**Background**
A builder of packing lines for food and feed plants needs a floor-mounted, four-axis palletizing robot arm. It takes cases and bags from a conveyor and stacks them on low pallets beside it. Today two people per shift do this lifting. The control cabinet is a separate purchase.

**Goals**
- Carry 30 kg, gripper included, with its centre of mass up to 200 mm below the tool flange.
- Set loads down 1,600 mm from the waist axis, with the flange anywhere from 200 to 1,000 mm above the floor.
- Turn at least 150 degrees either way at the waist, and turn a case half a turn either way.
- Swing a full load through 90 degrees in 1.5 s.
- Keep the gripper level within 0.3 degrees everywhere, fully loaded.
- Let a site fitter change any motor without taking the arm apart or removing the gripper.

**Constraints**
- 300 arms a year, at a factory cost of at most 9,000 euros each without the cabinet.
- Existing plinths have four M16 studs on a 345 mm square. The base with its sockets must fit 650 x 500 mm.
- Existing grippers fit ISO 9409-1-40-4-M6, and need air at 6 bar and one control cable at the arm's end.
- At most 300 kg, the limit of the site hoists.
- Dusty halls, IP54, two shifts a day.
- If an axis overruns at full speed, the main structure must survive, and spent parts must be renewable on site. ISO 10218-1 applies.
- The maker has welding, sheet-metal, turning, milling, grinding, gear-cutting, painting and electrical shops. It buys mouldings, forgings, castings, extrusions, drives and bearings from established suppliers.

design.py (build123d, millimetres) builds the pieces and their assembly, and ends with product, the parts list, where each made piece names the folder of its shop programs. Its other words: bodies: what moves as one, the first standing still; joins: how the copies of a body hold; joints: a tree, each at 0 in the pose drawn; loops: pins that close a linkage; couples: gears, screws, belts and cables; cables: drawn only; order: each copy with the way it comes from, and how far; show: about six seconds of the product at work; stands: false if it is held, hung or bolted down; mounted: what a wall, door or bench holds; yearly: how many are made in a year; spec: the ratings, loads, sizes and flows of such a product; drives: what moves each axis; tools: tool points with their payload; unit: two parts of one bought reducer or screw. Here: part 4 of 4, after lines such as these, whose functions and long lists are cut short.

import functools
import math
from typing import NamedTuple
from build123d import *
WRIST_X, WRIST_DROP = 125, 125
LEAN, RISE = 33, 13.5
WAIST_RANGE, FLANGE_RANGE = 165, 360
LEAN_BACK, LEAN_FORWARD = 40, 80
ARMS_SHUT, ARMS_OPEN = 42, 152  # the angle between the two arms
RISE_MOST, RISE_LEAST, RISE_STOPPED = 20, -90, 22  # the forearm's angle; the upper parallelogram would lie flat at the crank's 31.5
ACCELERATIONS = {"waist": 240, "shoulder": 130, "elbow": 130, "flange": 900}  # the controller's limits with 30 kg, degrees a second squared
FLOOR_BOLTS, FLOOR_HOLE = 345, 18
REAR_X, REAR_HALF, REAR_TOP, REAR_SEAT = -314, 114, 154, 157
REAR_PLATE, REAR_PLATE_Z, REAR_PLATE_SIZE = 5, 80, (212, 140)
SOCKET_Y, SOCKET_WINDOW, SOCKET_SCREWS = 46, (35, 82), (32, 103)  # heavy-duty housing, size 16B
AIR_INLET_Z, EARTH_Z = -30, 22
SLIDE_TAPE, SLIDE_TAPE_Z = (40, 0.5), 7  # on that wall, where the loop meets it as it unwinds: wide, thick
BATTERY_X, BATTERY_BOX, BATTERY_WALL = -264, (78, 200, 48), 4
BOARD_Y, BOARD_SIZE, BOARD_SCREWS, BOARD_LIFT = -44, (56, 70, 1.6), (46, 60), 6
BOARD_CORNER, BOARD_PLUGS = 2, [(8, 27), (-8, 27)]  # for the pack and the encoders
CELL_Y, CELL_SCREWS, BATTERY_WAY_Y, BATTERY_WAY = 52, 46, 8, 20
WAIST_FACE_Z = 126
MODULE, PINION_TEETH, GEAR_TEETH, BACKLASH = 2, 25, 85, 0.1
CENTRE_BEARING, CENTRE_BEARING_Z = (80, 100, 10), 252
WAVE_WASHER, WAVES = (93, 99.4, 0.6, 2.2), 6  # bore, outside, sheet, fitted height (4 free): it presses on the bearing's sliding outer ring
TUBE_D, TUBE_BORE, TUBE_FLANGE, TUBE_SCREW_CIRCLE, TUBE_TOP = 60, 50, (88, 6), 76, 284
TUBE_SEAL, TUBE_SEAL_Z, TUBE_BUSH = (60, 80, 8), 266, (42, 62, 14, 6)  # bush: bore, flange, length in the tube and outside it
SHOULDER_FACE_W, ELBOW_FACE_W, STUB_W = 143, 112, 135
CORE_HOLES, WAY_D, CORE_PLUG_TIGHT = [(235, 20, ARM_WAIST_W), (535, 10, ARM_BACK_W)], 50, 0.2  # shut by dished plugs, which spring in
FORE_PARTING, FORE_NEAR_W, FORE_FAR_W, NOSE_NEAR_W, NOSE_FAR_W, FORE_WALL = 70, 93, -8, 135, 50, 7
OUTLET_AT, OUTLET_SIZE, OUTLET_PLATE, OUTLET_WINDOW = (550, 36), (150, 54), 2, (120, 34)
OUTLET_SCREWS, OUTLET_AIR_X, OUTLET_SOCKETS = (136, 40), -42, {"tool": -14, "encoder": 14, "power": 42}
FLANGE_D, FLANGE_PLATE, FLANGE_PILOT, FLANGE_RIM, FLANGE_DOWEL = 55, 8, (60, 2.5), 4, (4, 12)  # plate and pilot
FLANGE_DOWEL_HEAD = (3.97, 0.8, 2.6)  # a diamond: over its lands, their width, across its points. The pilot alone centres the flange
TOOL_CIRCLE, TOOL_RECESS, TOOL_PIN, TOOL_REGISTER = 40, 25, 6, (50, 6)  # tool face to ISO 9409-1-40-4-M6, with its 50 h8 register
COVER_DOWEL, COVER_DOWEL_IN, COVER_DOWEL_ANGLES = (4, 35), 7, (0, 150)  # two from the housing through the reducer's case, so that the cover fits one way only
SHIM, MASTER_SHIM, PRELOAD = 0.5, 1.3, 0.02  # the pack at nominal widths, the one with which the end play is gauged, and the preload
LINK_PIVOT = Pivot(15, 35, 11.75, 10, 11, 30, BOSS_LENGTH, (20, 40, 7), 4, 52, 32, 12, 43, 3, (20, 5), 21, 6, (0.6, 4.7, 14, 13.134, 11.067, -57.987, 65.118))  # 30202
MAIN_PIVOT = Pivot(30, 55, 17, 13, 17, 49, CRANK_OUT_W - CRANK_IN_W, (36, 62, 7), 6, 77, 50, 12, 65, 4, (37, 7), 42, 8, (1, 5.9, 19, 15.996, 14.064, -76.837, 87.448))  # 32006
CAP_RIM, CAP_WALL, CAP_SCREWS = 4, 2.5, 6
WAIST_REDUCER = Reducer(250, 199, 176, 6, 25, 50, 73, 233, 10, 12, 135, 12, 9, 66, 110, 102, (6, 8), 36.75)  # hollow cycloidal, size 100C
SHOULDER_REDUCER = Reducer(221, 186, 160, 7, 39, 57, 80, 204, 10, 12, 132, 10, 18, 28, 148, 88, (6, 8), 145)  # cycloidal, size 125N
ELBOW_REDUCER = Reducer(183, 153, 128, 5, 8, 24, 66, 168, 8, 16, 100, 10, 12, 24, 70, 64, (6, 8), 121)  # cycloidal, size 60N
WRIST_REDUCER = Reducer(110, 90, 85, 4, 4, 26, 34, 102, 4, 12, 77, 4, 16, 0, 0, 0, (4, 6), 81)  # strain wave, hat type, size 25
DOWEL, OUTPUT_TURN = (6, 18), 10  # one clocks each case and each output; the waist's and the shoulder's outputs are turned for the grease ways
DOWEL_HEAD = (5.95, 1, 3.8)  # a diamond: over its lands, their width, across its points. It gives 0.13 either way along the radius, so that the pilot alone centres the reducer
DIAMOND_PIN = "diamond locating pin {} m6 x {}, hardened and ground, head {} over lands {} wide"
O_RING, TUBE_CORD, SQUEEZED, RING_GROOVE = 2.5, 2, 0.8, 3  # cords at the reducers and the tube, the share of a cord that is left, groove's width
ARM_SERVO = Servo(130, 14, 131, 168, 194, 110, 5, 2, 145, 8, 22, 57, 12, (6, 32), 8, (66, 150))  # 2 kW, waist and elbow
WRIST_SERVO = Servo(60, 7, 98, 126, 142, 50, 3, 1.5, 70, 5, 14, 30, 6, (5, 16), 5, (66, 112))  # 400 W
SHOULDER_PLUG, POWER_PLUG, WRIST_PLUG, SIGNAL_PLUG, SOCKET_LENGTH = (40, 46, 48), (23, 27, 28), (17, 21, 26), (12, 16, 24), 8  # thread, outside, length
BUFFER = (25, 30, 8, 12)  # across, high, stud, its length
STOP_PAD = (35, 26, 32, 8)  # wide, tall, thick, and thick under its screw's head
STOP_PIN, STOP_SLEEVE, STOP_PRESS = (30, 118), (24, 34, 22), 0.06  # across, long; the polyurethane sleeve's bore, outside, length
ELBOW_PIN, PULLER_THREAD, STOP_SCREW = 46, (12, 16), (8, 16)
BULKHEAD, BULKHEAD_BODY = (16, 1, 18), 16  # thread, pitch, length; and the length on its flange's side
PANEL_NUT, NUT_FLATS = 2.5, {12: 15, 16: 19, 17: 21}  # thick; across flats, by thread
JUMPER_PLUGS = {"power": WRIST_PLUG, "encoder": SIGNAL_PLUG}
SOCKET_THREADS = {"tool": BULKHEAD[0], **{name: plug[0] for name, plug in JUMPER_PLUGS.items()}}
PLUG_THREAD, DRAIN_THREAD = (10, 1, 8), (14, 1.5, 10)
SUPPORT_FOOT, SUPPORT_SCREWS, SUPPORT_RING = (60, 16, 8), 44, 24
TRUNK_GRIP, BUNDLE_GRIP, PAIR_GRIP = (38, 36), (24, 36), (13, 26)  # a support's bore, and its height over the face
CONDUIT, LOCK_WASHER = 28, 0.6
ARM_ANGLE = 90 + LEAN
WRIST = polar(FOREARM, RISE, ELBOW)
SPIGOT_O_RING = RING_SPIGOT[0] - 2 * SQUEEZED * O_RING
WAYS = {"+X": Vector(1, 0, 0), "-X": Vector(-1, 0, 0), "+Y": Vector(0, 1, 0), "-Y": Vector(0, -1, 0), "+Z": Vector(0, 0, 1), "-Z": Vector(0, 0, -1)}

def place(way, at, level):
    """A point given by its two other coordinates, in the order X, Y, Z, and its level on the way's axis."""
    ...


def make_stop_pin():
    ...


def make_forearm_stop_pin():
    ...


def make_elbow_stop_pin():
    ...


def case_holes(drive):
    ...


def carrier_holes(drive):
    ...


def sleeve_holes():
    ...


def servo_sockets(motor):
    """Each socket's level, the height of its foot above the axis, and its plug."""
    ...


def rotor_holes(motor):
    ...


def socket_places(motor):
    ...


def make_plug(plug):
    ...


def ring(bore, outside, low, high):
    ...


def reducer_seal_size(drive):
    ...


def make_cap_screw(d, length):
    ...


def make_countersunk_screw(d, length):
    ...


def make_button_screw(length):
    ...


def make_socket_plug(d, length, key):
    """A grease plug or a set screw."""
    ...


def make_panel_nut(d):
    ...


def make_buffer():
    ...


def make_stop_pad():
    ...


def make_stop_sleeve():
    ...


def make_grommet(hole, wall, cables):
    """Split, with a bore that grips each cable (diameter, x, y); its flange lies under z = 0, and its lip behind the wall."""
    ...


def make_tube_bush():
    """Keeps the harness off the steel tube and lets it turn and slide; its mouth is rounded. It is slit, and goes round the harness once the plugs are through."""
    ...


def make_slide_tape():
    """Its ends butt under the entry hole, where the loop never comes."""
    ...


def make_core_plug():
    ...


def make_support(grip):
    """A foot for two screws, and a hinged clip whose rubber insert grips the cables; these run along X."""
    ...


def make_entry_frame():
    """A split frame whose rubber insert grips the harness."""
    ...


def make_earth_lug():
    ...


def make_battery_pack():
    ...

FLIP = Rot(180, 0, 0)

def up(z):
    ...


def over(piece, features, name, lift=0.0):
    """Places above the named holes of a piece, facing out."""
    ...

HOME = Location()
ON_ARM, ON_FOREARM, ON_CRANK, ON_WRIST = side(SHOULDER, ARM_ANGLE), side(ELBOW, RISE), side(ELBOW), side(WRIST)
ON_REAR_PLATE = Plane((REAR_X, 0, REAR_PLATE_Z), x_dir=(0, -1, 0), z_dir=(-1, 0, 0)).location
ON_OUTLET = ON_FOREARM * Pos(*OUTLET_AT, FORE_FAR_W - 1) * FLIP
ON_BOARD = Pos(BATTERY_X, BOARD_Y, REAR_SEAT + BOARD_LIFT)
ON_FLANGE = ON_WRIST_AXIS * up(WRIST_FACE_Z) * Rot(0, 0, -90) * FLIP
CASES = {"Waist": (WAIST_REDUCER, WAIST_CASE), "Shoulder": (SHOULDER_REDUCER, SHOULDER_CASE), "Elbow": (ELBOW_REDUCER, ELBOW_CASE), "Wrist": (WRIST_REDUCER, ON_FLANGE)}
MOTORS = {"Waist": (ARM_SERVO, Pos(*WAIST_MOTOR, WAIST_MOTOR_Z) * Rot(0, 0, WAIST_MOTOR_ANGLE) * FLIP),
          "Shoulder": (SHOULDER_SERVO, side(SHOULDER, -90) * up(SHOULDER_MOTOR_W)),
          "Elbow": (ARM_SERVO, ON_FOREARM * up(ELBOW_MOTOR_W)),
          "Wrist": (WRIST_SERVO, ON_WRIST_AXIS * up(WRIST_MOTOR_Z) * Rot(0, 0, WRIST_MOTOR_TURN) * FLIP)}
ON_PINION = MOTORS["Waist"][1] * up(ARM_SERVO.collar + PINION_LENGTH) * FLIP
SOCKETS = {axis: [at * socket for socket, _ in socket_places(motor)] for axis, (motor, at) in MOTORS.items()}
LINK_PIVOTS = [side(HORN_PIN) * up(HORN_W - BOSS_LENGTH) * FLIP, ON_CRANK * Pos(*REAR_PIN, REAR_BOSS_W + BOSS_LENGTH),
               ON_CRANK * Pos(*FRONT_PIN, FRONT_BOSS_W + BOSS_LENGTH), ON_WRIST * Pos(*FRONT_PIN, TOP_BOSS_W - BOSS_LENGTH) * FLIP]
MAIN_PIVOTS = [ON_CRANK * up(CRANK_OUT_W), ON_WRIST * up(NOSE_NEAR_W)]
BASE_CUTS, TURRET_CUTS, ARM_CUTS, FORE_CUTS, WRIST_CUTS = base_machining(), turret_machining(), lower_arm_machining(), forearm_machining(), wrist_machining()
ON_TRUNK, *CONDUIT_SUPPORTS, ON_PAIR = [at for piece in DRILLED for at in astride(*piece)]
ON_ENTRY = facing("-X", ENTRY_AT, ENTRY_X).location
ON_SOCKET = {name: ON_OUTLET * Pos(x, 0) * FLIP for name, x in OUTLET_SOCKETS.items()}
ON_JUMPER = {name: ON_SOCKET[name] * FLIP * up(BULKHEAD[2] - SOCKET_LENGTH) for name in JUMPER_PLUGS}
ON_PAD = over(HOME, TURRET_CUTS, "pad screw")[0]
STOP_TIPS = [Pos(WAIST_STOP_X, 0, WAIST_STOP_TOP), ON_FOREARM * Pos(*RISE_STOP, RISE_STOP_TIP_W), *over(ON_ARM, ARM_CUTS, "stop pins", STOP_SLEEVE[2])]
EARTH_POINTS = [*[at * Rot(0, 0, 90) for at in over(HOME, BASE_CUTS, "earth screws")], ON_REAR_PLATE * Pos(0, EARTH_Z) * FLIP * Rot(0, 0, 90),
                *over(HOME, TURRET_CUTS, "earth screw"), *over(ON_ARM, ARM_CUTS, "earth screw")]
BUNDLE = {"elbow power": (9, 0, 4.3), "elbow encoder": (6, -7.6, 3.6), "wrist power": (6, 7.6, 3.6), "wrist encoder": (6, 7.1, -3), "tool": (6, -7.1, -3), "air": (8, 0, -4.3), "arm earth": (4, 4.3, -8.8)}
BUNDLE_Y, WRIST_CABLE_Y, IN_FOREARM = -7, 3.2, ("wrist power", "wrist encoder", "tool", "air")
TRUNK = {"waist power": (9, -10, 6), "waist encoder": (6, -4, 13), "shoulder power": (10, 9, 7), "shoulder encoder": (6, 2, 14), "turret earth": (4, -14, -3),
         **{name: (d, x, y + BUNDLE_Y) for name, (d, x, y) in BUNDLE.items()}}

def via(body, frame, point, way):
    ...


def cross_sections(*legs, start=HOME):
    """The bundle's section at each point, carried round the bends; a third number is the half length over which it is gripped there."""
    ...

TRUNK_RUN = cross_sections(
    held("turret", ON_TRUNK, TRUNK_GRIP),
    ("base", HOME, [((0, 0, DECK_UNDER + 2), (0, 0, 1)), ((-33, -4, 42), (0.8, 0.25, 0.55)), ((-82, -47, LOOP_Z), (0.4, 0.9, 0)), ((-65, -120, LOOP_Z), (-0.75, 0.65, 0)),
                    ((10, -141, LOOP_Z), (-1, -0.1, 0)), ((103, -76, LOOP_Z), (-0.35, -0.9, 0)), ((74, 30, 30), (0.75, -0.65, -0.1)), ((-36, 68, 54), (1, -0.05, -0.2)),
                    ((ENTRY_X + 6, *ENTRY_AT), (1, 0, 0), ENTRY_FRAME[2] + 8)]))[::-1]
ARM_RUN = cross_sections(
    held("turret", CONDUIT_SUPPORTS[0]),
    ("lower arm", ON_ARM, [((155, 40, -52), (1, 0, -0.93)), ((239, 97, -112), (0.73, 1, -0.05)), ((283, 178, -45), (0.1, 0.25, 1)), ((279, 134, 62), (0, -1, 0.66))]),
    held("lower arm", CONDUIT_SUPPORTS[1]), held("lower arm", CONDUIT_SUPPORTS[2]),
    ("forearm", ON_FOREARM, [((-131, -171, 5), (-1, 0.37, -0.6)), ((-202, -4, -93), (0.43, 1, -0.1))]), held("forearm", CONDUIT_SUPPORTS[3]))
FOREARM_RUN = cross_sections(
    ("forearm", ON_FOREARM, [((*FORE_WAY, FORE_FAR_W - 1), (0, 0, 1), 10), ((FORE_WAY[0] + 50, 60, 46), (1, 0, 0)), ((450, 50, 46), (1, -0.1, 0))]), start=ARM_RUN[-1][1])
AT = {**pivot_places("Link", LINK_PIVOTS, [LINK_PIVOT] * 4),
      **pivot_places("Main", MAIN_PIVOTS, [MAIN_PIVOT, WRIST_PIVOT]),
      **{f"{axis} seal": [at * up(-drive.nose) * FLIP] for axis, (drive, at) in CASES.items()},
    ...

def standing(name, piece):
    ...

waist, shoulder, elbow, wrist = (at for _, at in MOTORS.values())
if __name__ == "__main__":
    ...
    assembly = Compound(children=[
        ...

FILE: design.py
        ON_SOCKET["encoder"] * FLIP * up(OUTLET_PLATE) * make_panel_nut(SOCKET_THREADS["encoder"]),  # Encoder socket nut-1
        ON_JUMPER["power"] * make_plug(JUMPER_PLUGS["power"]),  # Jumper power plug-1
        ON_JUMPER["encoder"] * make_plug(JUMPER_PLUGS["encoder"]),  # Jumper signal plug-1
        *standing("Earth lug", make_earth_lug()),  # Earth lug
        *standing("Earth washer", ring(5.3, 10, 0, LOCK_WASHER)),  # Earth washer
        Pos(BATTERY_X, CELL_Y, REAR_SEAT) * make_battery_pack(),  # Battery pack-1
        *standing("Board spacer", ring(3.2, 6, 0, BOARD_LIFT)),  # Board spacer
        over(HOME, TURRET_CUTS, "buffer stud")[0] * make_buffer(),  # Buffer-1
        ON_PAD * make_stop_pad(),  # Stop pad-1
        ON_PAD * up(STOP_PAD[3]) * make_cap_screw(6, 20),  # Pad screw-1
        STOP_TIPS[0] * make_stop_pin(),  # Stop pin-1
        STOP_TIPS[1] * make_forearm_stop_pin(),  # Forearm stop pin-1
        *standing("Elbow stop pin", make_elbow_stop_pin()),  # Elbow stop pin
        *standing("Stop sleeve", make_stop_sleeve()),  # Stop sleeve
        *standing("Stop screw", make_socket_plug(*STOP_SCREW, 4)),  # Stop screw
        *standing("Grease plug", make_socket_plug(PLUG_THREAD[0], PLUG_THREAD[2], 5)),  # Grease plug
        over(HOME, BASE_CUTS, "grease drain")[0] * make_socket_plug(DRAIN_THREAD[0], DRAIN_THREAD[2], 7),  # Drain plug-1
        *standing("Core plug", make_core_plug()),  # Core plug
        *standing("Tube bush", make_tube_bush()),  # Tube bush
        ON_ENTRY * make_entry_frame(),  # Entry frame-1
        HOME * make_slide_tape(),  # Slide tape-1
        ON_TRUNK * make_support(TRUNK_GRIP),  # Trunk support-1
        *standing("Conduit support", make_support(BUNDLE_GRIP)),  # Conduit support
        ON_PAIR * make_support(PAIR_GRIP),  # Wrist support-1
        FOREARM_RUN[0][1] * make_grommet(WAY_D, FORE_WALL + 1, [BUNDLE[name] for name in IN_FOREARM]),  # Forearm grommet-1
        Pos(BATTERY_X, BATTERY_WAY_Y, REAR_SEAT) * FLIP * make_grommet(BATTERY_WAY, 10, [(4, 0, 0)]),  # Battery grommet-1
        *standing("Entry screw", make_cap_screw(6, 25)),  # Entry screw
        *standing("Support screw", make_cap_screw(6, 16)),  # Support screw
        *standing("Waist case screw", make_cap_screw(10, 40)),  # Waist case screw
        *standing("Waist output screw", make_cap_screw(12, 40)),  # Waist output screw
        *standing("Shoulder case screw", make_cap_screw(10, 65)),  # Shoulder case screw
        *standing("Shoulder output screw", make_cap_screw(10, 80)),  # Shoulder output screw
        *standing("Elbow case screw", make_cap_screw(8, 25)),  # Elbow case screw
        *standing("Elbow output screw", make_cap_screw(10, 30)),  # Elbow output screw
        *standing("Wrist case screw", make_cap_screw(4, 40)),  # Wrist case screw
        *standing("Flange screw", make_cap_screw(4, 12)),  # Flange screw
        *standing("Gear screw", make_cap_screw(6, 20)),  # Gear screw
        *standing("Tube screw", make_cap_screw(5, 12)),  # Tube screw
        *standing("Stub screw", make_countersunk_screw(8, 20)),  # Stub screw
        *standing("Wrist shaft screw", make_cap_screw(6, 20)),  # Wrist shaft screw
        *standing("Waist motor screw", make_cap_screw(8, 25)),  # Waist motor screw
        *standing("Shoulder motor screw", make_cap_screw(8, 30)),  # Shoulder motor screw
        *standing("Elbow motor screw", make_cap_screw(8, 30)),  # Elbow motor screw
        *standing("Wrist motor screw", make_cap_screw(5, 12)),  # Wrist motor screw
        *standing("Ring screw", make_cap_screw(4, 12)),  # Ring screw
        *standing("Input screw", make_cap_screw(8, 25)),  # Input screw
        ON_PINION * FLIP * up(MAIN_PIVOT.washer[1]) * make_cap_screw(8, 20),  # Pinion screw-1
        wrist * up(WRIST_SERVO.reach + WRIST_SERVO.end_screw) * make_cap_screw(5, 16),  # Wave generator screw-1
        *standing("Link end screw", make_cap_screw(6, 16)),  # Link end screw
        *standing("Main end screw", make_cap_screw(8, 20)),  # Main end screw
        *standing("Link cap screw", make_countersunk_screw(3, 12)),  # Link cap screw
        *standing("Main cap screw", make_countersunk_screw(4, 14)),  # Main cap screw
        *standing("Lid screw", make_button_screw(8)),  # Lid screw
        *standing("Bottom screw", make_button_screw(10)),  # Bottom screw
        *standing("Access screw", make_button_screw(10)),  # Access screw
        *standing("Outlet screw", make_button_screw(10)),  # Outlet screw
        *standing("Connector plate screw", make_cap_screw(5, 12)),  # Connector plate screw
        *standing("Socket screw", make_cap_screw(4, 10)),  # Socket screw
        *standing("Earth screw", make_cap_screw(5, 8)),  # Earth screw
        *standing("Battery box screw", make_cap_screw(4, 50)),  # Battery box screw
        *standing("Board screw", make_cap_screw(3, 14)),  # Board screw
        *standing("Pack screw", make_cap_screw(3, 10)),  # Pack screw
    ])


# ---- Harness
def cable(d, colour, *points):
    return {"d": d, "finish": f"{colour} rubber", "through": [[body, [round(v, 1) for v in point], [round(v, 3) for v in way]] for body, point, way in points]}


def on(body, frame, *points):
    return [via(body, frame, *point) for point in points]


def strand(run, spot):
    return [via(body, at, (*spot[1:], z), (0, 0, 1)) for body, at, grip in run for z in ((-grip, grip) if grip else (0,))]


def from_base(name, colour, start, *rest):
    """From the connector box, with the trunk through the waist."""
    return cable(TRUNK[name][0], colour, *start, *strand(TRUNK_RUN, TRUNK[name]), *rest)


def step_over(name):
    """With the bundle from the trunk's support across to the first one of the arm's conduit."""
    middle = s_bend(strand(TRUNK_RUN, (BUNDLE_GRIP[0], 0, BUNDLE_Y))[-1], strand(ARM_RUN, (BUNDLE_GRIP[0], 0, 0))[0])
    return strand(cross_sections(("turret", HOME, [(point, way) for _, point, way in middle[1:-1]])), BUNDLE[name])


def up_the_arm(name, colour, start, *rest):
    """With the bundle to the support on the forearm, and into the forearm if it goes further."""
    return from_base(name, colour, start, *step_over(name), *strand(ARM_RUN + FOREARM_RUN * (name in IN_FOREARM), BUNDLE[name]), *rest)


def conduit(first, last):
    """Corrugated polyamide, from one support's face to the next one's."""
    return cable(CONDUIT, "black", *strand(ARM_RUN[first:last + 1], (CONDUIT, 0, 0))[1:-1])


def contact(socket, column, row, way=1):
    return [via("base", HOME, (REAR_X + 12 - REAR_PLATE, socket * SOCKET_Y + 8 * column, REAR_PLATE_Z + 14 * row - 14), (way, 0, 0))]


def lug(body, number, way=1):
    return via(body, AT["Earth lug"][number - 1], (20, 0, 2.5), (way, 0, 0))


def into_plug(body, axis, socket):
    plug = servo_sockets(MOTORS[axis][0])[socket][2]
    return via(body, SOCKETS[axis][socket], (0, 0, plug[2]), (0, 0, -1))


def to_motor(name, colour, start, axis, socket, *points):
    """From the connector box to a motor on the turret."""
    return from_base(name, colour, start, *on("turret", HOME, *points), into_plug("turret", axis, socket))


def into_socket(name):
    return via("forearm", ON_SOCKET[name], (0, 0, BULKHEAD_BODY), (0, 0, -1))


def s_bend(first, last):
    """Two equal arcs between parallel ends."""
    (body, start, way), (_, end, _) = first, last
    chord = (end - start).normalized()
    middle, across = (start + end) / 2, chord * 2 * chord.dot(way) - way
    bulge = (way - across) * ((middle - start).length / 4 / (1 + chord.dot(way)))
    return [first, (body, (start + middle) / 2 + bulge, chord), (body, middle, across), (body, (middle + end) / 2 - bulge, chord), last]


def jumper(name, colour, y, socket, *loop):
    """From its plug on the outlet plate, in a loop to the support on the wrist, and on to the motor."""
    entry, leaving = on("wrist", ON_PAIR, *[((x, y, PAIR_GRIP[1]), (1, 0, 0)) for x in (-SUPPORT_RING / 2, SUPPORT_RING / 2)])
    return cable(BUNDLE[f"wrist {name}"][0], colour, via("forearm", ON_JUMPER[name], (0, 0, JUMPER_PLUGS[name][2]), (0, 0, 1)), *on("forearm", ON_FOREARM, *loop[:-1]),
                 via("wrist", ON_FOREARM, *loop[-1]), entry, *s_bend(leaving, into_plug("wrist", "Wrist", socket)))


# Supply, from the cabinet's breaker and drives through the power socket and the signal socket:
#   motor rails, 3 x 220 V PWM from one drive each: waist 10 A (30 for 3 s), shoulder 14 A (42), elbow 10 A (30), wrist 2.8 A (8.4),
#     on the orange cables (4 x 1.5 mm2, shoulder 4 x 2.5, wrist 4 x 0.5). The drives hold waist and elbow to their listed peak torque, which takes 30 and 23 A.
#     In the power socket waist and elbow have one 40 A contact a phase, the shoulder two, the wrist one of 16 A; the motors' plugs take 30, 70, 30 and 14 A
#   brake rail, 24 V 3 A, fused, one relay output for each brake, on a pair in its motor's cable
#   encoder rail, 5 V 0.6 A with RS-485 to each drive and the winding's thermistor, on the green cables
#   backup rail, 3.6 V 0.2 mA from the battery pack through the battery board's diode and fuse to the signal socket, where it joins each encoder cable
#   tool rail, 24 V 2 A, fused, with six signals on the black cable; air at 6 bar in the blue hose
# Every lead of the trunk, the earth leads too, is PUR-sheathed robot cable rated for torsion of +-360 degrees a metre; the air hose is of polyurethane.
# The wrist's two cables end in sockets on the forearm's outlet plate; plug-in jumpers, which are renewed alone, cross the wrist pivot.
# Earth comes in on the power socket and goes to the base's bare bar. From there yellow leads bond connector plate, turret and lower arm,
#   each by a lug on a serrated washer; each motor's earth core bonds the casting that it is screwed to.
# The stop buttons on cabinet and pendant, and the cell's gate, open the drives' two torque-off channels and drop the brake relays.
HARNESS = [
    to_motor("waist power", "orange", contact(1, -1, 0), "Waist", 0, ((-60, 6, 462), (-1, 0.1, 0)), ((-160, 50, 406), (-0.7, 0.9, -0.9)), ((-164, 114, 354), (1, 1, -0.3))),
    to_motor("waist encoder", "green", contact(-1, -1, 0), "Waist", 1, ((-50, 26, 466), (-1, 0.4, 0.1)), ((-122, 84, 444), (-0.2, 1, -0.35))),
    to_motor("shoulder power", "orange", contact(1, 1, 0), "Shoulder", 0, ((-2, 30, 484), (-0.3, 0.7, 1)), ((-8, 108, 514), (0.4, 1, -0.1))),
    to_motor("shoulder encoder", "green", contact(-1, 1, 0), "Shoulder", 1, ((-12, 44, 510), (-0.2, 0.5, 1)), ((22, 160, 546), (0.5, 1, -0.3))),
    up_the_arm("elbow power", "orange", contact(1, -1, 1), *on("forearm", ON_FOREARM, ((54, 92, -102), (0, 0, -1)), ((10, 94, -142), (-1, 0, 0)), ((-96, 0, -130), (0, -1, 0.1)), ((-48, -170, -96), (1, -0.2, 0.1))), into_plug("forearm", "Elbow", 0)),
    up_the_arm("elbow encoder", "green", contact(-1, -1, 1), *on("forearm", ON_FOREARM, ((62, 86, -112), (0, 0, -1)), ((10, 84, -162), (-1, 0, -0.1)), ((-86, 0, -170), (0, -1, 0)), ((-38, -128, -174), (1, -0.2, 0))), into_plug("forearm", "Elbow", 1)),
    up_the_arm("wrist power", "orange", contact(1, 1, 1), into_socket("power")),
    up_the_arm("wrist encoder", "green", contact(-1, 1, 1), into_socket("encoder")),
    # the jumpers' loops are 380 and 420 long, and keep a radius of 55, or nine diameters, over the wrist pivot's whole range
    jumper("power", "orange", WRIST_CABLE_Y, 0, ((607, 66, -117), (0.5, 0.5, -0.6)), ((667, 100, -135), (0.9, 0.3, 0.2)), ((730, 96, -86), (0.4, -0.4, 0.8)), ((751, 41, -38), (0.4, -0.9, 0.3))),
    jumper("encoder", "green", -WRIST_CABLE_Y, 1, ((586, 69, -124), (0.7, 0.7, -0.7)), ((651, 109, -139), (0.8, 0.3, 0.2)), ((719, 111, -89), (0.5, -0.3, 0.8)), ((751, 52, -33), (0.4, -0.9, 0.3))),
    up_the_arm("tool", "black", contact(-1, -1, 2), into_socket("tool")),
    up_the_arm("air", "blue", on("base", ON_REAR_PLATE, ((0, AIR_INLET_Z, REAR_PLATE - BULKHEAD[2]), (0, 0, -1))),
               via("forearm", ON_FOREARM, (498, 40, 32), (1, -0.2, -1)), via("forearm", ON_OUTLET, (OUTLET_AIR_X, 0, OUTLET_PLATE - BULKHEAD[2]), (0, 0, 1))),
    conduit(0, 5), conduit(6, 9),
    cable(4, "yellow", *contact(1, -1, 2), *on("base", HOME, ((-264, 37, 77), (0.3, -0.1, -1)), ((-279, 28, 56), (-1, -0.3, 0))), lug("base", 4, -1)),
    cable(4, "yellow", lug("base", 1), *on("base", HOME, ((-278, -28, 82), (1, -0.1, -0.3)), ((-258, -14, 74), (0, 1, -0.3)), ((-288, 1, 62), (-1, 0, 0))), lug("base", 5, -1)),
    from_base("turret earth", "yellow", [lug("base", 3), via("base", HOME, (-278, 20, 82), (1, 0.8, 0))], *on("turret", HOME, ((-40, -3, 440), (-1, 0, 0)), ((-70, 24, 330), (0, 0.3, -1))), lug("turret", 6, -1)),
    from_base("arm earth", "yellow", [lug("base", 2), via("base", HOME, (-278, 6, 78), (1, 0.8, 0))], *step_over("arm earth"), *strand(ARM_RUN[:6], BUNDLE["arm earth"]),
              via("lower arm", ON_ARM, (360, -5, 104), (0, -1, 0.3)), lug("lower arm", 7, -1)),
    *[cable(1.5, colour, via("base", HOME, (BATTERY_X + x + 4, CELL_Y - 27, REAR_SEAT + 12), (0, -1, 0)), via("base", ON_BOARD, (x + 5, 44, 22), (-0.2, -1, 0.2)), via("base", ON_BOARD, (x, BOARD_PLUGS[0][1], 7), (0, 0, -1)))
      for colour, x in (("red", BOARD_PLUGS[0][0] - 1.25), ("black", BOARD_PLUGS[0][0] + 1.25))],
    cable(4, "grey", via("base", ON_BOARD, (*BOARD_PLUGS[1], 8), (0, 0, 1)), via("base", ON_BOARD, (-4, 40, 21), (0.3, 1, 0)), via("base", HOME, (BATTERY_X, BATTERY_WAY_Y, REAR_SEAT + 14), (0, 0, -1)),
          via("base", HOME, (BATTERY_X, BATTERY_WAY_Y, 135), (0, 0, -1)), via("base", HOME, (-272, -20, 106), (-0.5, -1, -0.1)), *contact(-1, 1, 3, -1)),
]

# ---- Parts list
PAINT = "#ee4a2c paint"


def made(folder, material, finish):
    return {"folder": folder, "material": material, "finish": finish}


def bought(name, material, finish, grams=None, threads=()):
    return {"bought": name, "material": material, "finish": finish, **({"grams": grams} if grams else {}), **({"threads": list(threads)} if threads else {})}


def thread(male, d, pitch, start, end):
    return {"male": male, "d": d, "pitch": pitch, "from": [round(v, 2) for v in start], "to": [round(v, 2) for v in end]}


def threads_of(features):
    return [thread(False, f.d, f.pitch, place(f.way, at, f.level), place(f.way, at, f.level) - WAYS[f.way] * f.thread) for f in features if getattr(f, "thread", 0) for at in f.points]


def o_ring(bore, cord):
    return bought(f"O-ring {bore} x {cord}", "rubber NBR", "black rubber")


def grommet(hole, cables):
    return bought(f"split groove grommet with strain relief for a {hole} mm hole, bored for {cables}", "rubber EPDM", "black rubber")


def support(what, grams):
    return bought(f"hinged harness support for two M6 screws, with a strain relief insert for {what}", "PA6", "black plastic", grams)


def socket_pitch(plug):
    return 1.5 if plug is SHOULDER_PLUG else 1


def reducer_parts(axis, drive, name, grams, input_holes=()):
    unit = lambda g, holes: bought(name, "bearing steel 100Cr6", "ground steel", g, threads_of(holes))
    shaft, outside, width = reducer_seal_size(drive)
    face = {f"{axis} face O-ring": o_ring(drive.face_ring, O_RING)} if drive.face_ring else {}
    return {f"{axis} reducer case": {**unit(grams[0], case_holes(drive)), "finish": PAINT}, f"{axis} reducer carrier": unit(grams[1], carrier_holes(drive)), f"{axis} reducer input": unit(grams[2], input_holes),
            f"{axis} seal": bought(f"rotary shaft seal {shaft} x {outside} x {width}, type A", "rubber FKM", "brown rubber"),  # the reducer maker's own size
            f"{axis} O-ring": o_ring(drive.body - 4, O_RING), **face}


def motor_parts(axis, rating, grams):
    motor, name = MOTORS[axis][0], f"AC servo motor {rating}, with shaft seal, 24 V brake and 23-bit absolute encoder"
    sockets = [thread(True, plug[0], socket_pitch(plug), at.position, (at * up(SOCKET_LENGTH)).position) for at, plug in socket_places(motor)]
    return {f"{axis} motor": bought(name, "aluminium A380", "#3a2c33 paint", round(0.25 * grams), sockets), f"{axis} stator": bought(name, "electrical steel M270-35A", "copper", round(0.39 * grams)),
            f"{axis} rotor": bought(name, "steel C45", "ground steel", round(0.25 * grams), threads_of(rotor_holes(motor))),
            f"{axis} brake": bought(name, "mild steel S235", "zinc steel", round(0.1 * grams)), f"{axis} encoder": bought(name, "PBT-GF30", "green plastic", round(0.01 * grams))}


def bearing_parts(kind, pivot, number, grams):
    name = f"taper roller bearing {number}, {pivot.bore} x {pivot.outer} x {pivot.width}"
    return {f"{kind} bearing cup": bought(name, "bearing steel 100Cr6", "ground steel", grams[0]), f"{kind} bearing cone": bought(name, "bearing steel 100Cr6", "ground steel", grams[1]),
            f"{kind} shim": bought(f"shim ring {pivot.bore} x {pivot.shim} x {SHIM}, steel, DIN 988, picked from a set with foils to suit the end play", "spring steel", "steel"),
            f"{kind} seal": bought("rotary shaft seal {} x {} x {}, type A".format(*pivot.seal), "rubber NBR", "black rubber")}


def plug_part(name, plug, grams):
    return bought(name, "zinc", "#3a2c33 paint", grams, [thread(False, plug[0], socket_pitch(plug), (0, 0, 0), (0, 0, SOCKET_LENGTH))])


def panel_part(name, neck, grams):
    return bought(name, "brass C360", "nickel", grams, [thread(True, neck, BULKHEAD[1], (0, 0, 0), (0, 0, -BULKHEAD[2]))])


def panel_nut(d):
    return bought(f"thin panel nut M{d}x1, hexagon {NUT_FLATS[d]}, {PANEL_NUT} thick, brass", "brass C360", "nickel", threads=[thread(False, d, BULKHEAD[1], (0, 0, 0), (0, 0, PANEL_NUT))])


CAP_SCREW_SIZES = {"Waist case": "10x40", "Waist output": "12x40", "Shoulder case": "10x65", "Shoulder output": "10x80", "Elbow case": "8x25", "Elbow output": "10x30", "Wrist case": "4x40",
                   "Flange": "4x12", "Gear": "6x20", "Tube": "5x12", "Wrist shaft": "6x20", "Waist motor": "8x25", "Shoulder motor": "8x30", "Elbow motor": "8x30",
                   "Wrist motor": "5x12", "Ring": "4x12", "Input": "8x25", "Pinion": "8x20", "Wave generator": "5x16", "Link end": "6x16", "Main end": "8x20", "Pad": "6x20", "Support": "6x16",
                   "Connector plate": "5x12", "Socket": "4x10", "Earth": "5x8", "Entry": "6x25", "Battery box": "4x50", "Board": "3x14", "Pack": "3x10"}
PLAIN_SCREWS = ("Connector plate", "Socket", "Earth", "Entry", "Battery box", "Board", "Pack")  # these carry earth current, or stand still on the base
BUFFER_PLASTIC = "#d9482b plastic"


def copies(*names):
    """Every copy of each named piece; a name with its number stands for itself."""
    return [copy for name in names for copy in ([name] if name[-1].isdigit() else [f"{name}-{k + 1}" for k in range(len(AT.get(name, [0])))])]


def batch(name, index, count):
    return [f"{name}-{index * count + k + 1}" for k in range(count)]


def motor_case(axis):
    return copies(*(f"{axis} {part}" for part in ("motor", "stator", "brake", "encoder")))


def pivot_outer(kind, k):
    return [*batch(f"{kind} bearing cup", k, 2), f"{kind} seal-{k + 1}", f"{kind} cap-{k + 1}", *batch(f"{kind} cap screw", k, CAP_SCREWS)]


def pivot_washer(kind, k):
    return f"{'Link' if kind == 'Link' else 'Clamp'} washer-{k + 1}"


def pivot_spacer(kind, k):
    return "Wrist spacer-1" if (kind, k) == ("Main", 1) else f"{kind} spacer-{k + 1}"


def pivot_inner(kind, k):
    return [*batch(f"{kind} bearing cone", k, 2), pivot_spacer(kind, k), f"{kind} shim-{k + 1}", pivot_washer(kind, k), f"{kind} end screw-{k + 1}"]


def pivot_fits(kind, k, housing):
    return [[part, housing, "press"] for part in (*batch(f"{kind} bearing cup", k, 2), f"{kind} seal-{k + 1}")]


def earthing(*numbers):
    return [f"Earth {part}-{k}" for part in ("washer", "lug", "screw") for k in numbers]


def supports(*numbers):
    """Conduit supports with their screws; the trunk's support has the first pair."""
    return [copy for k in numbers for copy in (f"Conduit support-{k}", *batch("Support screw", k, 2))]


def way_of(at):
    return [round(v, 4) for v in (at * up(1)).position - at.position]


def put(names, way, travel):
    return {"put": copies(*([names] if isinstance(names, str) else names)), "from": way_of(way) if isinstance(way, Location) else way, "travel": travel}


def fit_group(name, steps, way, travel):
    return [{"group": name, "steps": [{"put": steps[0]["put"]}, *steps[1:]]}, {"put": [f"@{name}"], "from": way_of(way) if isinstance(way, Location) else way, "travel": travel}]


def housing_steps(kind, k):
    """On the bench: both cups are pressed against the shoulder, and the seal shuts the inner cone in."""
    cap, (inner, outer) = AT[f"{kind} cap"][k], batch(f"{kind} bearing cup", k, 2)
    return [put(outer, cap, 35), put([inner, inner.replace("cup", "cone")], cap * FLIP, 35), put(f"{kind} seal-{k + 1}", cap * FLIP, 15)]


def pivot_steps(kind, k):
    """With the shaft in its inner cone. The stack is first clamped on the master shim and its end play read with a dial gauge;
    the pack that then goes in is MASTER_SHIM less that play less PRELOAD."""
    cap = AT[f"{kind} cap"][k]
    return [put(pivot_spacer(kind, k), cap, 70), put(f"{kind} shim-{k + 1}", cap, 40), put(f"{kind} bearing cone-{2 * k + 2}", cap, 40), put(pivot_washer(kind, k), cap, 25),
            put(f"{kind} end screw-{k + 1}", cap, 35), put(f"{kind} cap-{k + 1}", cap, 25), put(batch(f"{kind} cap screw", k, CAP_SCREWS), cap, 20)]


def earth_steps(*numbers):
    return [put([f"Earth {part}-{k}" for k in numbers], EARTH_POINTS[numbers[0] - 1], 12) for part in ("washer", "lug", "screw")]


def support_steps(name, at, pair):
    return [put(name, at, 20), put(batch("Support screw", pair, 2), at, 60)]


def plug_steps(name):
    return [put(f"{name}-{k + 1}", at, 20) for k, at in enumerate(AT[name])]


def motor_steps(axis, ring, key, on_shaft, travel):
    at = MOTORS[axis][1]
    steps = [put([*motor_case(axis), f"{axis} rotor"], at, 0), put(key, at * Rot(0, 90, 0), 15), *(put(name, at, 110) for name in on_shaft)]
    return [put(ring, at * FLIP, 15), *fit_group(f"{axis.lower()} drive", steps, at * FLIP, travel), put(f"{axis} motor screw", at * FLIP, 50)]


def reducer_steps(axis, *more):
    at = CASES[axis][1]
    return [put([f"{axis} reducer case", f"{axis} reducer carrier", *more], at, 0), put(f"{axis} seal", at, 25), put(f"{axis} O-ring", at * FLIP, 60)]


def hinge(name, on, moves, at, axis, **more):
    return {"name": name, "type": "hinge", "on": on, "moves": moves, "at": [round(v, 3) for v in at.position], "axis": axis, **more}


ABOVE, BELOW, NEAR, FAR, BEHIND = [0, 0, 1], [0, 0, -1], [0, -1, 0], [0, 1, 0], [-1, 0, 0]
ARMS_ANGLE = 180 - ARM_ANGLE + RISE

product = {
    "name": "Four-axis palletizing robot, 30 kg",
    "yearly": 300,
    "pieces": {
        "Base": made("base", "cast iron", PAINT),
        "Turret": made("turret", "ductile iron", PAINT),
        "Lower arm": made("lower_arm", "ductile iron", PAINT),
        "Forearm": made("forearm", "aluminium A356", PAINT),
        "Bell crank": made("bell_crank", "ductile iron", PAINT),
        "Rear link": made("rear_link", "ductile iron", PAINT),
        "Upper link": made("upper_link", "ductile iron", PAINT),
        "Wrist body": made("wrist_body", "aluminium A356", PAINT),
        "Battery box": made("battery_box", "aluminium A356", PAINT),
        "Wrist cover": made("wrist_cover", "aluminium 6061-T6", PAINT),
        "Motor ring": made("motor_ring", "steel C45", PAINT),
        "Tool flange": made("tool_flange", "steel C45", "blackened steel"),
        "Battery board": made("battery_board", "FR4", "green plastic"),
        "Connector plate": made("connector_plate", "mild steel S235", PAINT),
        "Bottom plate": made("bottom_plate", "aluminium 5052-H32", "hard anodised aluminium"),
        "Side lid": made("side_lid", "mild steel S235", PAINT),
        "Access gasket": made("access_gasket", "foam", "black rubber"),
        "Access plate": made("access_plate", "aluminium 5052-H32", PAINT),
        "Outlet plate": made("outlet_plate", "aluminium 5052-H32", PAINT),
        "Cable tube": made("cable_tube", "steel C45", "blackened steel"),
        "Centre gear": made("centre_gear", "case-hardening steel 16MnCr5", "ground steel"),
        "Waist pinion": made("waist_pinion", "case-hardening steel 16MnCr5", "ground steel"),
        "Crank stub": made("crank_stub", "alloy steel 42CrMo4", PAINT),
        "Wrist shaft": made("wrist_shaft", "alloy steel 42CrMo4", "blackened steel"),
        "Link pin": made("link_pin", "alloy steel 42CrMo4", PAINT),
        "Link cap": made("link_cap", "aluminium 6061-T6", PAINT),
        "Main cap": made("main_cap", "aluminium 6061-T6", PAINT),
        "Link spacer": made("link_spacer", "steel C45", "blackened steel"),
        "Main spacer": made("main_spacer", "steel C45", "blackened steel"),
        "Wrist spacer": made("wrist_spacer", "steel C45", "blackened steel"),
        "Link washer": made("link_washer", "steel C45", "blackened steel"),
        "Clamp washer": made("clamp_washer", "steel C45", "blackened steel"),
        "Stop pin": made("stop_pin", "structural steel S355", PAINT),
        "Forearm stop pin": made("forearm_stop_pin", "structural steel S355", PAINT),
        "Elbow stop pin": made("elbow_stop_pin", "structural steel S355", "blackened steel"),

        **bearing_parts("Link", LINK_PIVOT, 30202, (16, 34)),
        **bearing_parts("Main", MAIN_PIVOT, 32006, (56, 114)),
        **reducer_parts("Waist", WAIST_REDUCER, "hollow cycloidal reducer 100C, 36.75 to 1, 980 N m", (8500, 9500, 1800), sleeve_holes()),
        **reducer_parts("Shoulder", SHOULDER_REDUCER, "cycloidal reducer 125N, 145 to 1, 1225 N m", (5900, 8000, 700)),
        **reducer_parts("Elbow", ELBOW_REDUCER, "cycloidal reducer 60N, 121 to 1, 600 N m", (3800, 5100, 450)),
        **reducer_parts("Wrist", WRIST_REDUCER, "strain wave reducer unit 25, hat type, 80 to 1, 63 N m", (760, 410, 140)),
        **motor_parts("Waist", "2 kW 6.4 N m 3000 rpm, flange 130", 8000),
        **motor_parts("Shoulder", "3 kW 9.6 N m 3000 rpm, flange 130", 11500),
        **motor_parts("Elbow", "2 kW 6.4 N m 3000 rpm, flange 130", 8000),
        **motor_parts("Wrist", "400 W 1.27 N m 3000 rpm (5000 at most), flange 60", 1600),
        "Gear bearing outer ring": bought("thin section bearing 80 x 100 x 10, radial, clearance C3", "bearing steel 100Cr6", "ground steel", 80),
        "Gear bearing inner ring": bought("thin section bearing 80 x 100 x 10, radial, clearance C3", "bearing steel 100Cr6", "ground steel", 70),
        "Wave washer": bought(f"bearing preload wave washer 93 x 99.4 x 0.6, {WAVES} waves, 4 high when free", "spring steel", "steel", 5),
        "Tube seal": bought("rotary shaft seal 60 x 80 x 8, type A", "rubber NBR", "black rubber"),
        "Tube O-ring": o_ring(TUBE_D + 2, TUBE_CORD),
        "Motor O-ring": o_ring(ARM_SERVO.pilot + 2, ARM_SERVO.cord),
        "Wrist motor O-ring": o_ring(WRIST_SERVO.pilot + 2, WRIST_SERVO.cord),
        "Spigot O-ring": o_ring(round(SPIGOT_O_RING), O_RING),
        "Motor key": bought("parallel key DIN6885 A 6 x 6 x 32", "steel C45", "steel"),
        "Wrist key": bought("parallel key DIN6885 A 5 x 5 x 16", "steel C45", "steel"),
        "Flange dowel": bought(DIAMOND_PIN.format(*FLANGE_DOWEL, *FLANGE_DOWEL_HEAD), "bearing steel 100Cr6", "ground steel"),
        "Cover dowel": {"bought": "ISO2338 {}x{}".format(*COVER_DOWEL)},
        "Reducer dowel": bought(DIAMOND_PIN.format(*DOWEL, *DOWEL_HEAD), "bearing steel 100Cr6", "ground steel"),
        "Power plug": plug_part("keyed motor plug M23, 6 poles, 630 V 30 A", POWER_PLUG, 70),
        "Shoulder power plug": plug_part("keyed motor plug M40, 6 poles, 630 V 70 A", SHOULDER_PLUG, 220),
        "Signal plug": plug_part("keyed circular plug M12, 8 poles, 30 V 2 A", SIGNAL_PLUG, 15),
        "Wrist power plug": plug_part("keyed motor plug M17, 5 poles and earth, 630 V 14 A", WRIST_PLUG, 40),
        "Power socket": bought("heavy-duty connector, panel housing 16B with keyed modular insert, 12 poles 690 V 40 A and 16 poles 500 V 16 A", "aluminium A380", PAINT, 300),
        "Signal socket": bought("heavy-duty connector, panel housing 16B with keyed 40-pole insert, 250 V 10 A", "aluminium A380", PAINT, 260),
        "Air union": panel_part("push-in bulkhead union for 8 mm tube, M16x1", BULKHEAD[0], 25),
        "Tool socket": panel_part("keyed panel socket M16x1, rear mount, 8 poles, 30 V 2 A", SOCKET_THREADS["tool"], 20),
        "Wrist power socket": panel_part("keyed panel socket M17x1, rear mount, 5 poles and earth, 630 V 14 A", SOCKET_THREADS["power"], 25),
        "Wrist encoder socket": panel_part("keyed panel socket M12x1, rear mount, 8 poles, 30 V 2 A", SOCKET_THREADS["encoder"], 15),
        "Jumper power plug": plug_part("keyed motor plug M17 with pins, 5 poles and earth, 630 V 14 A", WRIST_PLUG, 40),
        "Jumper signal plug": plug_part("keyed circular plug M12 with pins, 8 poles, 30 V 2 A", SIGNAL_PLUG, 15),
        "Panel nut": panel_nut(BULKHEAD[0]),
        "Power socket nut": panel_nut(SOCKET_THREADS["power"]),
        "Encoder socket nut": panel_nut(SOCKET_THREADS["encoder"]),
        "Earth lug": bought("ring terminal M5, 6 mm2", "copper", "tin", 2),
        "Earth washer": bought("serrated lock washer 5.3 x 10 x 0.6, DIN 6798 A", "spring steel", "zinc steel"),
        "Battery pack": bought("lithium battery pack 3.6 V 4.8 Ah, 2 x ER14505 with lead and plug", "ABS", "blue plastic", 48),
        "Board spacer": bought("spacer sleeve 3.2 x 6 x 6", "PA6", "white plastic"),
        "Buffer": bought("polyurethane stop buffer 25 x 30 with M8 stud", "TPU", BUFFER_PLASTIC, 25, [thread(True, 8, 1.25, (0, 0, 0), (0, 0, -BUFFER[3]))]),
        "Stop pad": bought("polyurethane stop pad {} x {} x {}, 95 Shore A, with a steel insert for one M6 screw".format(*STOP_PAD), "TPU", BUFFER_PLASTIC, 35),
        "Stop screw": {"bought": "ISO4026 M{}x{} with locking patch".format(*STOP_SCREW)},
        "Stop sleeve": bought("polyurethane buffer sleeve {} x {} x {}".format(*STOP_SLEEVE), "TPU", BUFFER_PLASTIC),
        "Grease plug": bought("taper screw plug DIN906 M10x1, steel, hexagon socket 5", "mild steel S235", PAINT, 4, [thread(True, *PLUG_THREAD[:2], (0, 0, 0), (0, 0, -PLUG_THREAD[2]))]),
        "Drain plug": bought("taper screw plug DIN906 M14x1.5, steel, hexagon socket 7", "mild steel S235", PAINT, 9, [thread(True, *DRAIN_THREAD[:2], (0, 0, 0), (0, 0, -DRAIN_THREAD[2]))]),
        "Core plug": bought(f"core plug DIN443 {WAY_D}, steel", "steel DC01", PAINT),
        "Tube bush": bought(f"slit push-in guard bush for a {TUBE_BORE} mm bore, {TUBE_BUSH[0]} mm inside", "TPU", "black plastic"),
        "Entry frame": bought(f"split cable entry frame for two M6 screws, with a strain relief insert for a {TRUNK_GRIP[0]} mm harness", "PA6", "black plastic", 45),
        "Slide tape": bought("UHMW-PE slide tape {} x {}, self-adhesive".format(*SLIDE_TAPE), "UHMW-PE", "white plastic"),
        "Trunk support": support(f"a {TRUNK_GRIP[0]} mm harness", 50),
        "Conduit support": support(f"a {BUNDLE_GRIP[0]} mm harness and a {CONDUIT} mm conduit's end", 40),
        "Wrist support": support("two 6 mm cables", 25),
        "Forearm grommet": grommet(WAY_D, "four cables"),
        "Battery grommet": grommet(BATTERY_WAY, "one cable"),
        **{f"{name} screw": {"bought": f"ISO4762 M{size} class 12.9{'' if name in PLAIN_SCREWS else ' with locking patch'}", "finish": "blackened steel"} for name, size in CAP_SCREW_SIZES.items()},
        **{f"{name} screw": {"bought": f"ISO10642 M{size} class 10.9 with locking patch", "finish": PAINT} for name, size in (("Link cap", "3x12"), ("Main cap", "4x14"), ("Stub", "8x20"))},
        **{f"{name} screw": {"bought": f"ISO7380 M4x{length} with locking patch", "finish": PAINT} for name, length in (("Lid", 8), ("Bottom", 10), ("Access", 10), ("Outlet", 10))},
    },
    "bodies": {
        "base": copies("Base"),
        "turret": [*copies("Turret", "Side lid", "Lid screw", "Waist reducer case", "Waist seal", "Waist O-ring", "Waist case screw", "Gear bearing outer ring", "Wave washer", "Tube seal", "Waist motor screw",
                           "Shoulder reducer case", "Shoulder seal", "Shoulder O-ring", "Shoulder case screw", "Shoulder motor screw", "Power plug-1", "Shoulder power plug", "Signal plug-1", "Signal plug-2",
                           "Motor O-ring-1", "Motor O-ring-2", "Buffer", "Stop pad", "Pad screw", "Trunk support", "Reducer dowel-2", "Reducer dowel-3", "Grease plug-1", "Grease plug-2"),
                   *batch("Support screw", 0, 2), *supports(1), *earthing(6), *motor_case("Waist"), *motor_case("Shoulder"), *pivot_outer("Link", 0)],
        "centre gear": copies("Centre gear", "Gear screw", "Waist reducer input", "Gear bearing inner ring"),
        "waist rotor": copies("Waist rotor", "Motor key-1", "Waist pinion", "Clamp washer-3", "Pinion screw"),
        "shoulder rotor": copies("Shoulder rotor", "Motor key-2", "Shoulder reducer input", "Input screw-1"),
        "lower arm": [*copies("Lower arm", "Shoulder reducer carrier", "Shoulder output screw", "Elbow reducer carrier", "Elbow output screw", "Crank stub", "Stub screw",
                              "Shoulder face O-ring", "Elbow face O-ring", "Elbow stop pin", "Stop sleeve-3", "Stop sleeve-4", "Core plug", "Reducer dowel-4", "Reducer dowel-5", "Grease plug-3", "Grease plug-4"),
                      *supports(2, 3), *earthing(7), *pivot_inner("Main", 0)],
        "forearm": [*copies("Forearm", "Elbow reducer case", "Elbow seal", "Elbow O-ring", "Elbow case screw", "Elbow motor screw", "Power plug-2", "Signal plug-3", "Access gasket", "Access plate",
                            "Access screw", "Outlet plate", "Outlet screw", "Air union-2", "Tool socket", "Panel nut-2", "Panel nut-3", "Forearm grommet",
                            "Wrist power socket", "Wrist encoder socket", "Power socket nut", "Encoder socket nut", "Jumper power plug", "Jumper signal plug",
                            "Motor O-ring-3", "Grease plug-5", "Reducer dowel-6", "Forearm stop pin", "Stop sleeve-2", "Stop screw-2"),
                    *supports(4), *motor_case("Elbow"), *pivot_outer("Main", 1)],
        "elbow rotor": copies("Elbow rotor", "Motor key-3", "Elbow reducer input", "Input screw-2"),
        "crank": [*copies("Bell crank"), *pivot_outer("Main", 0), *pivot_outer("Link", 1), *pivot_outer("Link", 2)],
        "rear link": [*copies("Rear link", "Link pin-1", "Link pin-2"), *pivot_inner("Link", 0), *pivot_inner("Link", 1)],
        "upper link": [*copies("Upper link", "Link pin-3", "Link pin-4"), *pivot_inner("Link", 2), *pivot_inner("Link", 3)],
        "wrist": [*copies("Wrist body", "Wrist shaft", "Wrist shaft screw", "Wrist cover", "Wrist reducer case", "Wrist seal", "Wrist O-ring", "Wrist case screw", "Wrist motor screw",
                          "Wrist motor O-ring", "Motor ring", "Spigot O-ring", "Ring screw", "Cover dowel", "Signal plug-4", "Wrist power plug", "Wrist support"),
                  *batch("Support screw", 5, 2), *motor_case("Wrist"), *pivot_inner("Main", 1), *pivot_outer("Link", 3)],
        "wrist rotor": copies("Wrist rotor", "Wrist key", "Wrist reducer input", "Wave generator screw"),
        "flange": copies("Tool flange", "Wrist reducer carrier", "Flange screw", "Flange dowel"),
    },
    "joins": [
        *[[f"Link pin-{k + 1}", link, "press"] for k, link in enumerate(("Rear link-1", "Rear link-1", "Upper link-1", "Upper link-1"))],
        *[fit for k, housing in enumerate(("Turret-1", "Bell crank-1", "Bell crank-1", "Wrist body-1")) for fit in pivot_fits("Link", k, housing)],
        *pivot_fits("Main", 0, "Bell crank-1"), *pivot_fits("Main", 1, "Forearm-1"),
        *[[f"{axis} seal-1", f"{axis} reducer case-1", "press"] for axis in CASES],
        ["Gear bearing inner ring-1", "Waist reducer input-1", "press"], ["Tube seal-1", "Turret-1", "press"],
        ["Flange dowel-1", "Wrist reducer carrier-1", "press"], *[[dowel, "Wrist body-1", "press"] for dowel in copies("Cover dowel")],
        *[[f"Reducer dowel-{k + 1}", f"{casting}-1", "press"] for k, casting in enumerate(("Base", "Turret", "Turret", "Lower arm", "Lower arm", "Forearm"))],
        ["Forearm grommet-1", "Forearm-1", "press"], ["Battery grommet-1", "Base-1", "press"],
        *[[bush, "Cable tube-1", "press"] for bush in copies("Tube bush")],
        ["Slide tape-1", "Base-1", "glue"],  # the tape's back comes with primer and an oil-proof acrylic adhesive; it goes onto the degreased paint
        *[[part, "Lower arm-1", "press"] for part in copies("Core plug", "Elbow stop pin")],
        *[[sleeve, pin, "press"] for sleeve, pin in zip(copies("Stop sleeve"), copies("Stop pin", "Forearm stop pin", "Elbow stop pin"))],
    ],
    # The ranges are the controller's, but for the wrist pivot's, which is what the links clear. Buffered stops lie some degrees beyond them, both ways at waist, shoulder and elbow.
    "joints": [
        hinge("waist", "base", "turret", up(WAIST_FACE_Z + 30), ABOVE, range=[-WAIST_RANGE, WAIST_RANGE]),
        hinge("shoulder", "turret", "lower arm", ON_ARM * up(SHOULDER_FACE_W - 30), FAR, range=[LEAN - LEAN_BACK, LEAN + LEAN_FORWARD]),
        # The elbow opens right out only with the lower arm leaning forward: the controller keeps the forearm between RISE_LEAST and RISE_LEVEL
        # (elbow less shoulder is 0.5 at most). The wrist pivot is free up to RISE_MOST, and the crank's finger stops the forearm at RISE_STOPPED, short of the dead point
        hinge("elbow", "lower arm", "forearm", ON_FOREARM * up(ELBOW_FACE_W - 20), NEAR, range=[ARMS_SHUT - ARMS_ANGLE, ARMS_OPEN - ARMS_ANGLE], after={"shoulder": 75}),
        hinge("wrist pivot", "forearm", "wrist", MAIN_PIVOTS[1] * up(-30), NEAR, range=[RISE - RISE_MOST, RISE - RISE_LEAST]),
        hinge("flange", "wrist", "flange", ON_FLANGE * up(-15), ABOVE, range=[-FLANGE_RANGE, FLANGE_RANGE]),
        hinge("crank pivot", "lower arm", "crank", MAIN_PIVOTS[0] * up(-30), NEAR),
        hinge("horn pivot", "turret", "rear link", LINK_PIVOTS[0] * up(-20), NEAR),
        hinge("upper link pivot", "crank", "upper link", LINK_PIVOTS[2] * up(-20), NEAR),
        hinge("centre gear", "turret", "centre gear", up(CENTRE_BEARING_Z + 5), ABOVE),
        hinge("waist rotor", "turret", "waist rotor", MOTORS["Waist"][1], ABOVE),
        hinge("shoulder rotor", "turret", "shoulder rotor", MOTORS["Shoulder"][1], FAR),
        hinge("elbow rotor", "forearm", "elbow rotor", MOTORS["Elbow"][1], NEAR),
        hinge("wrist rotor", "wrist", "wrist rotor", MOTORS["Wrist"][1], ABOVE),
    ],
    "loops": [{"between": [link, other], "at": [round(v, 3) for v in (LINK_PIVOTS[k] * up(-20)).position], "axis": NEAR} for link, other, k in (("rear link", "crank", 1), ("upper link", "wrist", 3))],
    "couples": [
        {"follows": "centre gear", "drive": "waist", "ratio": -WAIST_REDUCER.ratio, "between": ["Waist reducer input-1", "Waist reducer carrier-1"], "unit": True},
        {"follows": "waist rotor", "drive": "centre gear", "ratio": -GEAR_TEETH / PINION_TEETH, "between": ["Waist pinion-1", "Centre gear-1"]},
        {"follows": "shoulder rotor", "drive": "shoulder", "ratio": SHOULDER_REDUCER.ratio, "between": ["Shoulder reducer input-1", "Shoulder reducer carrier-1"], "unit": True},
        {"follows": "elbow rotor", "drive": "elbow", "ratio": -ELBOW_REDUCER.ratio, "between": ["Elbow reducer input-1", "Elbow reducer carrier-1"], "unit": True},
        {"follows": "wrist rotor", "drive": "flange", "ratio": WRIST_REDUCER.ratio, "between": ["Wrist reducer input-1", "Wrist reducer carrier-1"], "unit": True},
    ],
    # motor torque x ratio x 0.85, or the reducer's rating where that is less; starts and stops are held to the accelerations and to MOMENT_LIMIT
    "drives": [{"joint": joint, "by": [f"{axis} stator-1", f"{axis} rotor-1"], "rated": rated, "peak": peak, "speed": speed, "acceleration": ACCELERATIONS[joint], "brake": True}
               for joint, axis, rated, peak, speed in (("waist", "Waist", 680, 2040, 144), ("shoulder", "Shoulder", 1180, 3060, 124), ("elbow", "Elbow", 600, 1500, 148), ("flange", "Wrist", 63, 137, 360))],
    "tools": [{"on": "Tool flange-1", "at": [round(WRIST[0] + WRIST_X, 2), 0, round(WRIST[1] - WRIST_DROP, 2)], "payload_kg": 30}],
    "cables": HARNESS,
    # The harness goes in finished and tested, from the rear opening, with the shoulder's 46 mm plug first: entry hole and tube are 52 and 50. Frame, conduits, bushes,
    # supports and grommets are split and close round it, before plates and lids go on; as cables are no steps, they stand with their castings
    "order": [
        {"put": ["Base-1"]},
        put(["Reducer dowel-1", "Waist face O-ring", "Battery grommet"], ABOVE, 45), put("Stop pin", ABOVE, 130), put("Stop sleeve-1", ABOVE, 30), put("Stop screw-1", BEHIND, 30), put("Drain plug", FAR, 20),
        put("Slide tape", BELOW, 60), put("Entry frame", BEHIND, 130), put("Entry screw", BEHIND, 40), *earth_steps(1, 2, 3, 4),
        *fit_group("turret", [
            put("Turret", ABOVE, 0), *housing_steps("Link", 0), put("Tube seal", BELOW, 110), put("Reducer dowel-2", BELOW, 20), put("Reducer dowel-3", NEAR, 20),
            *fit_group("waist reducer", [*reducer_steps("Waist", "Waist reducer input"), put("Centre gear", ABOVE, 50), put("Gear screw", ABOVE, 40),
                                         put(["Gear bearing outer ring", "Gear bearing inner ring"], ABOVE, 30), put("Wave washer", ABOVE, 15)], BELOW, 110),
            put("Waist case screw", BELOW, 60)], ABOVE, 90),
        put("Waist output screw", BELOW, 50), put("Tube O-ring", BELOW, 15), put("Cable tube", BELOW, 290), put("Tube screw", BELOW, 30),
        *plug_steps("Tube bush"),
        *earth_steps(6), *support_steps("Trunk support", ON_TRUNK, 0), put("Buffer", ABOVE, 25), put("Stop pad", ON_PAD, 20), put("Pad screw", ON_PAD, 50),
        *fit_group("lower arm", [
            put("Lower arm", NEAR, 0), put(["Core plug", "Elbow stop pin", "Reducer dowel-4", "Reducer dowel-5", "Shoulder face O-ring", "Elbow face O-ring"], FAR, 45), put(["Stop sleeve-3", "Stop sleeve-4"], FAR, 30),
            *earth_steps(7), *support_steps("Conduit support-2", FAR, 2), *support_steps("Conduit support-3", FAR, 3),
            *fit_group("shoulder reducer", reducer_steps("Shoulder"), FAR, 50), put("Shoulder output screw", FAR, 100)], NEAR, 120),
        put("Shoulder case screw", FAR, 160), *support_steps("Conduit support-1", BEHIND, 1),
        *motor_steps("Waist", "Motor O-ring-1", "Motor key-1", ("Waist pinion", "Clamp washer-3", "Pinion screw"), 90),
        *motor_steps("Shoulder", "Motor O-ring-2", "Motor key-2", ("Shoulder reducer input", "Input screw-1"), 150),
        *fit_group("forearm", [
            put("Forearm", NEAR, 0), *housing_steps("Main", 1), put("Forearm grommet", FAR, 20), put(["Reducer dowel-6", "Forearm stop pin"], NEAR, 55), put("Stop sleeve-2", NEAR, 30),
            put("Stop screw-2", AT["Stop screw"][1], 45), *support_steps("Conduit support-4", FAR, 4), *fit_group("elbow reducer", reducer_steps("Elbow"), NEAR, 60), put("Elbow case screw", NEAR, 40)], FAR, 110),
        put("Elbow output screw", NEAR, 60),
        *motor_steps("Elbow", "Motor O-ring-3", "Motor key-3", ("Elbow reducer input", "Input screw-2"), 130),
        *fit_group("wrist", [
            put("Wrist body", ABOVE, 0), *housing_steps("Link", 3), put("Wrist shaft", FAR, 140), put("Wrist shaft screw", FAR, 30), *support_steps("Wrist support", FAR, 5),
            put("Cover dowel", BELOW, 45),
            *fit_group("wrist reducer", [*reducer_steps("Wrist"), put("Flange dowel", BELOW, 20), put("Tool flange", BELOW, 25), put("Flange screw", BELOW, 35)], BELOW, 45),
            put("Wrist cover", BELOW, 55), put("Wrist case screw", BELOW, 55),
            # motor, ring and wave generator go in as one, and come out so after four screws, with gripper, cover and reducer left in place
            *fit_group("wrist motor", [put("Motor ring", ABOVE, 0), put("Spigot O-ring", BELOW, 15), *motor_steps("Wrist", "Wrist motor O-ring", "Wrist key", (), 45),
                                       put("Wrist reducer input", BELOW, 40), put("Wave generator screw", BELOW, 40)], ABOVE, 55),
            put("Ring screw", ABOVE, 20)], FAR, 110),
        *pivot_steps("Main", 1),
        put("Crank stub", NEAR, 60), put("Stub screw", NEAR, 50),
        # All four pins go in on the bench press, with 20 to 30 kN and the eye on a bolster. On the robot everything slides: the links into horn and wrist,
        # then the crank onto its stub, which enters first, and onto the two pins that point outward
        *fit_group("rear link", [put("Rear link", NEAR, 0), put("Link pin-1", NEAR, 90), put("Link pin-2", FAR, 90)], NEAR, 70), *pivot_steps("Link", 0),
        *fit_group("upper link", [put("Upper link", NEAR, 0), put("Link pin-3", FAR, 90), put("Link pin-4", NEAR, 90)], NEAR, 70), *pivot_steps("Link", 3),
        *fit_group("crank", [put("Bell crank", NEAR, 0), *housing_steps("Main", 0), *housing_steps("Link", 1), *housing_steps("Link", 2)], NEAR, 90),
        *pivot_steps("Main", 0), *pivot_steps("Link", 1), *pivot_steps("Link", 2),
        *plug_steps("Power plug"), *plug_steps("Signal plug"), *[put(f"{axis} power plug", SOCKETS[axis][0], 20) for axis in ("Shoulder", "Wrist")], *plug_steps("Grease plug"),
        *fit_group("outlet", [put("Outlet plate", FAR, 0), put("Air union-2", FAR, 30), put(["Panel nut-2", "Tool socket", "Wrist power socket", "Wrist encoder socket"], NEAR, 30),
                              put(["Panel nut-3", "Power socket nut", "Encoder socket nut"], FAR, 30)], FAR, 30),
        put("Outlet screw", FAR, 20), put(["Jumper power plug", "Jumper signal plug"], FAR, 20),
        put("Access gasket", NEAR, 15), put("Access plate", NEAR, 15), put("Access screw", NEAR, 15),
        put("Side lid", NEAR, 30), put("Lid screw", NEAR, 20), put("Bottom plate", BELOW, 20), put("Bottom screw", BELOW, 20),
        *fit_group("connector plate", [put("Connector plate", BEHIND, 0), put(["Power socket", "Signal socket", "Air union-1"], BEHIND, 45), put("Socket screw", BEHIND, 45),
                                       put("Panel nut-1", [1, 0, 0], 30), *earth_steps(5)], BEHIND, 40), put("Connector plate screw", BEHIND, 25),
        put(["Board spacer", "Battery pack"], ABOVE, 25), put("Battery board", ABOVE, 25), put(["Board screw", "Pack screw"], ABOVE, 25),
        put("Battery box", ABOVE, 60), put("Battery box screw", ABOVE, 60),
    ],
    "show": [
        {"move": {"waist": -70, "shoulder": 78, "elbow": 30}, "seconds": 1.6},
        {"move": {"shoulder": 42, "elbow": 22}, "seconds": 1.1},
        {"move": {"waist": 100, "flange": 180}, "seconds": 1.8},
        {"move": {"shoulder": 92, "elbow": 58}, "seconds": 1.3},
        {"move": {"waist": 0, "shoulder": 0, "elbow": 0, "flange": 0}, "seconds": 1.7},
    ],
    "stands": False,
    "mounted": ["Base-1"],
    "spec": {"grams": 264000,
             "mates": [["Tool flange-1", f"PCD {TOOL_CIRCLE}"], ["Base-1", f"holes {FLOOR_BOLTS}"]],
             "flows": [{"of": "air", "bar": 6, "bore": 6, **{end: [round(v, 1) for v in (at * up(BULKHEAD_BODY - 2)).position] for end, at in zip(("in", "out"), AT["Air union"])}}],
             "loads": [{"on": "Tool flange-1", "newtons": 300, "way": BELOW}]},
}
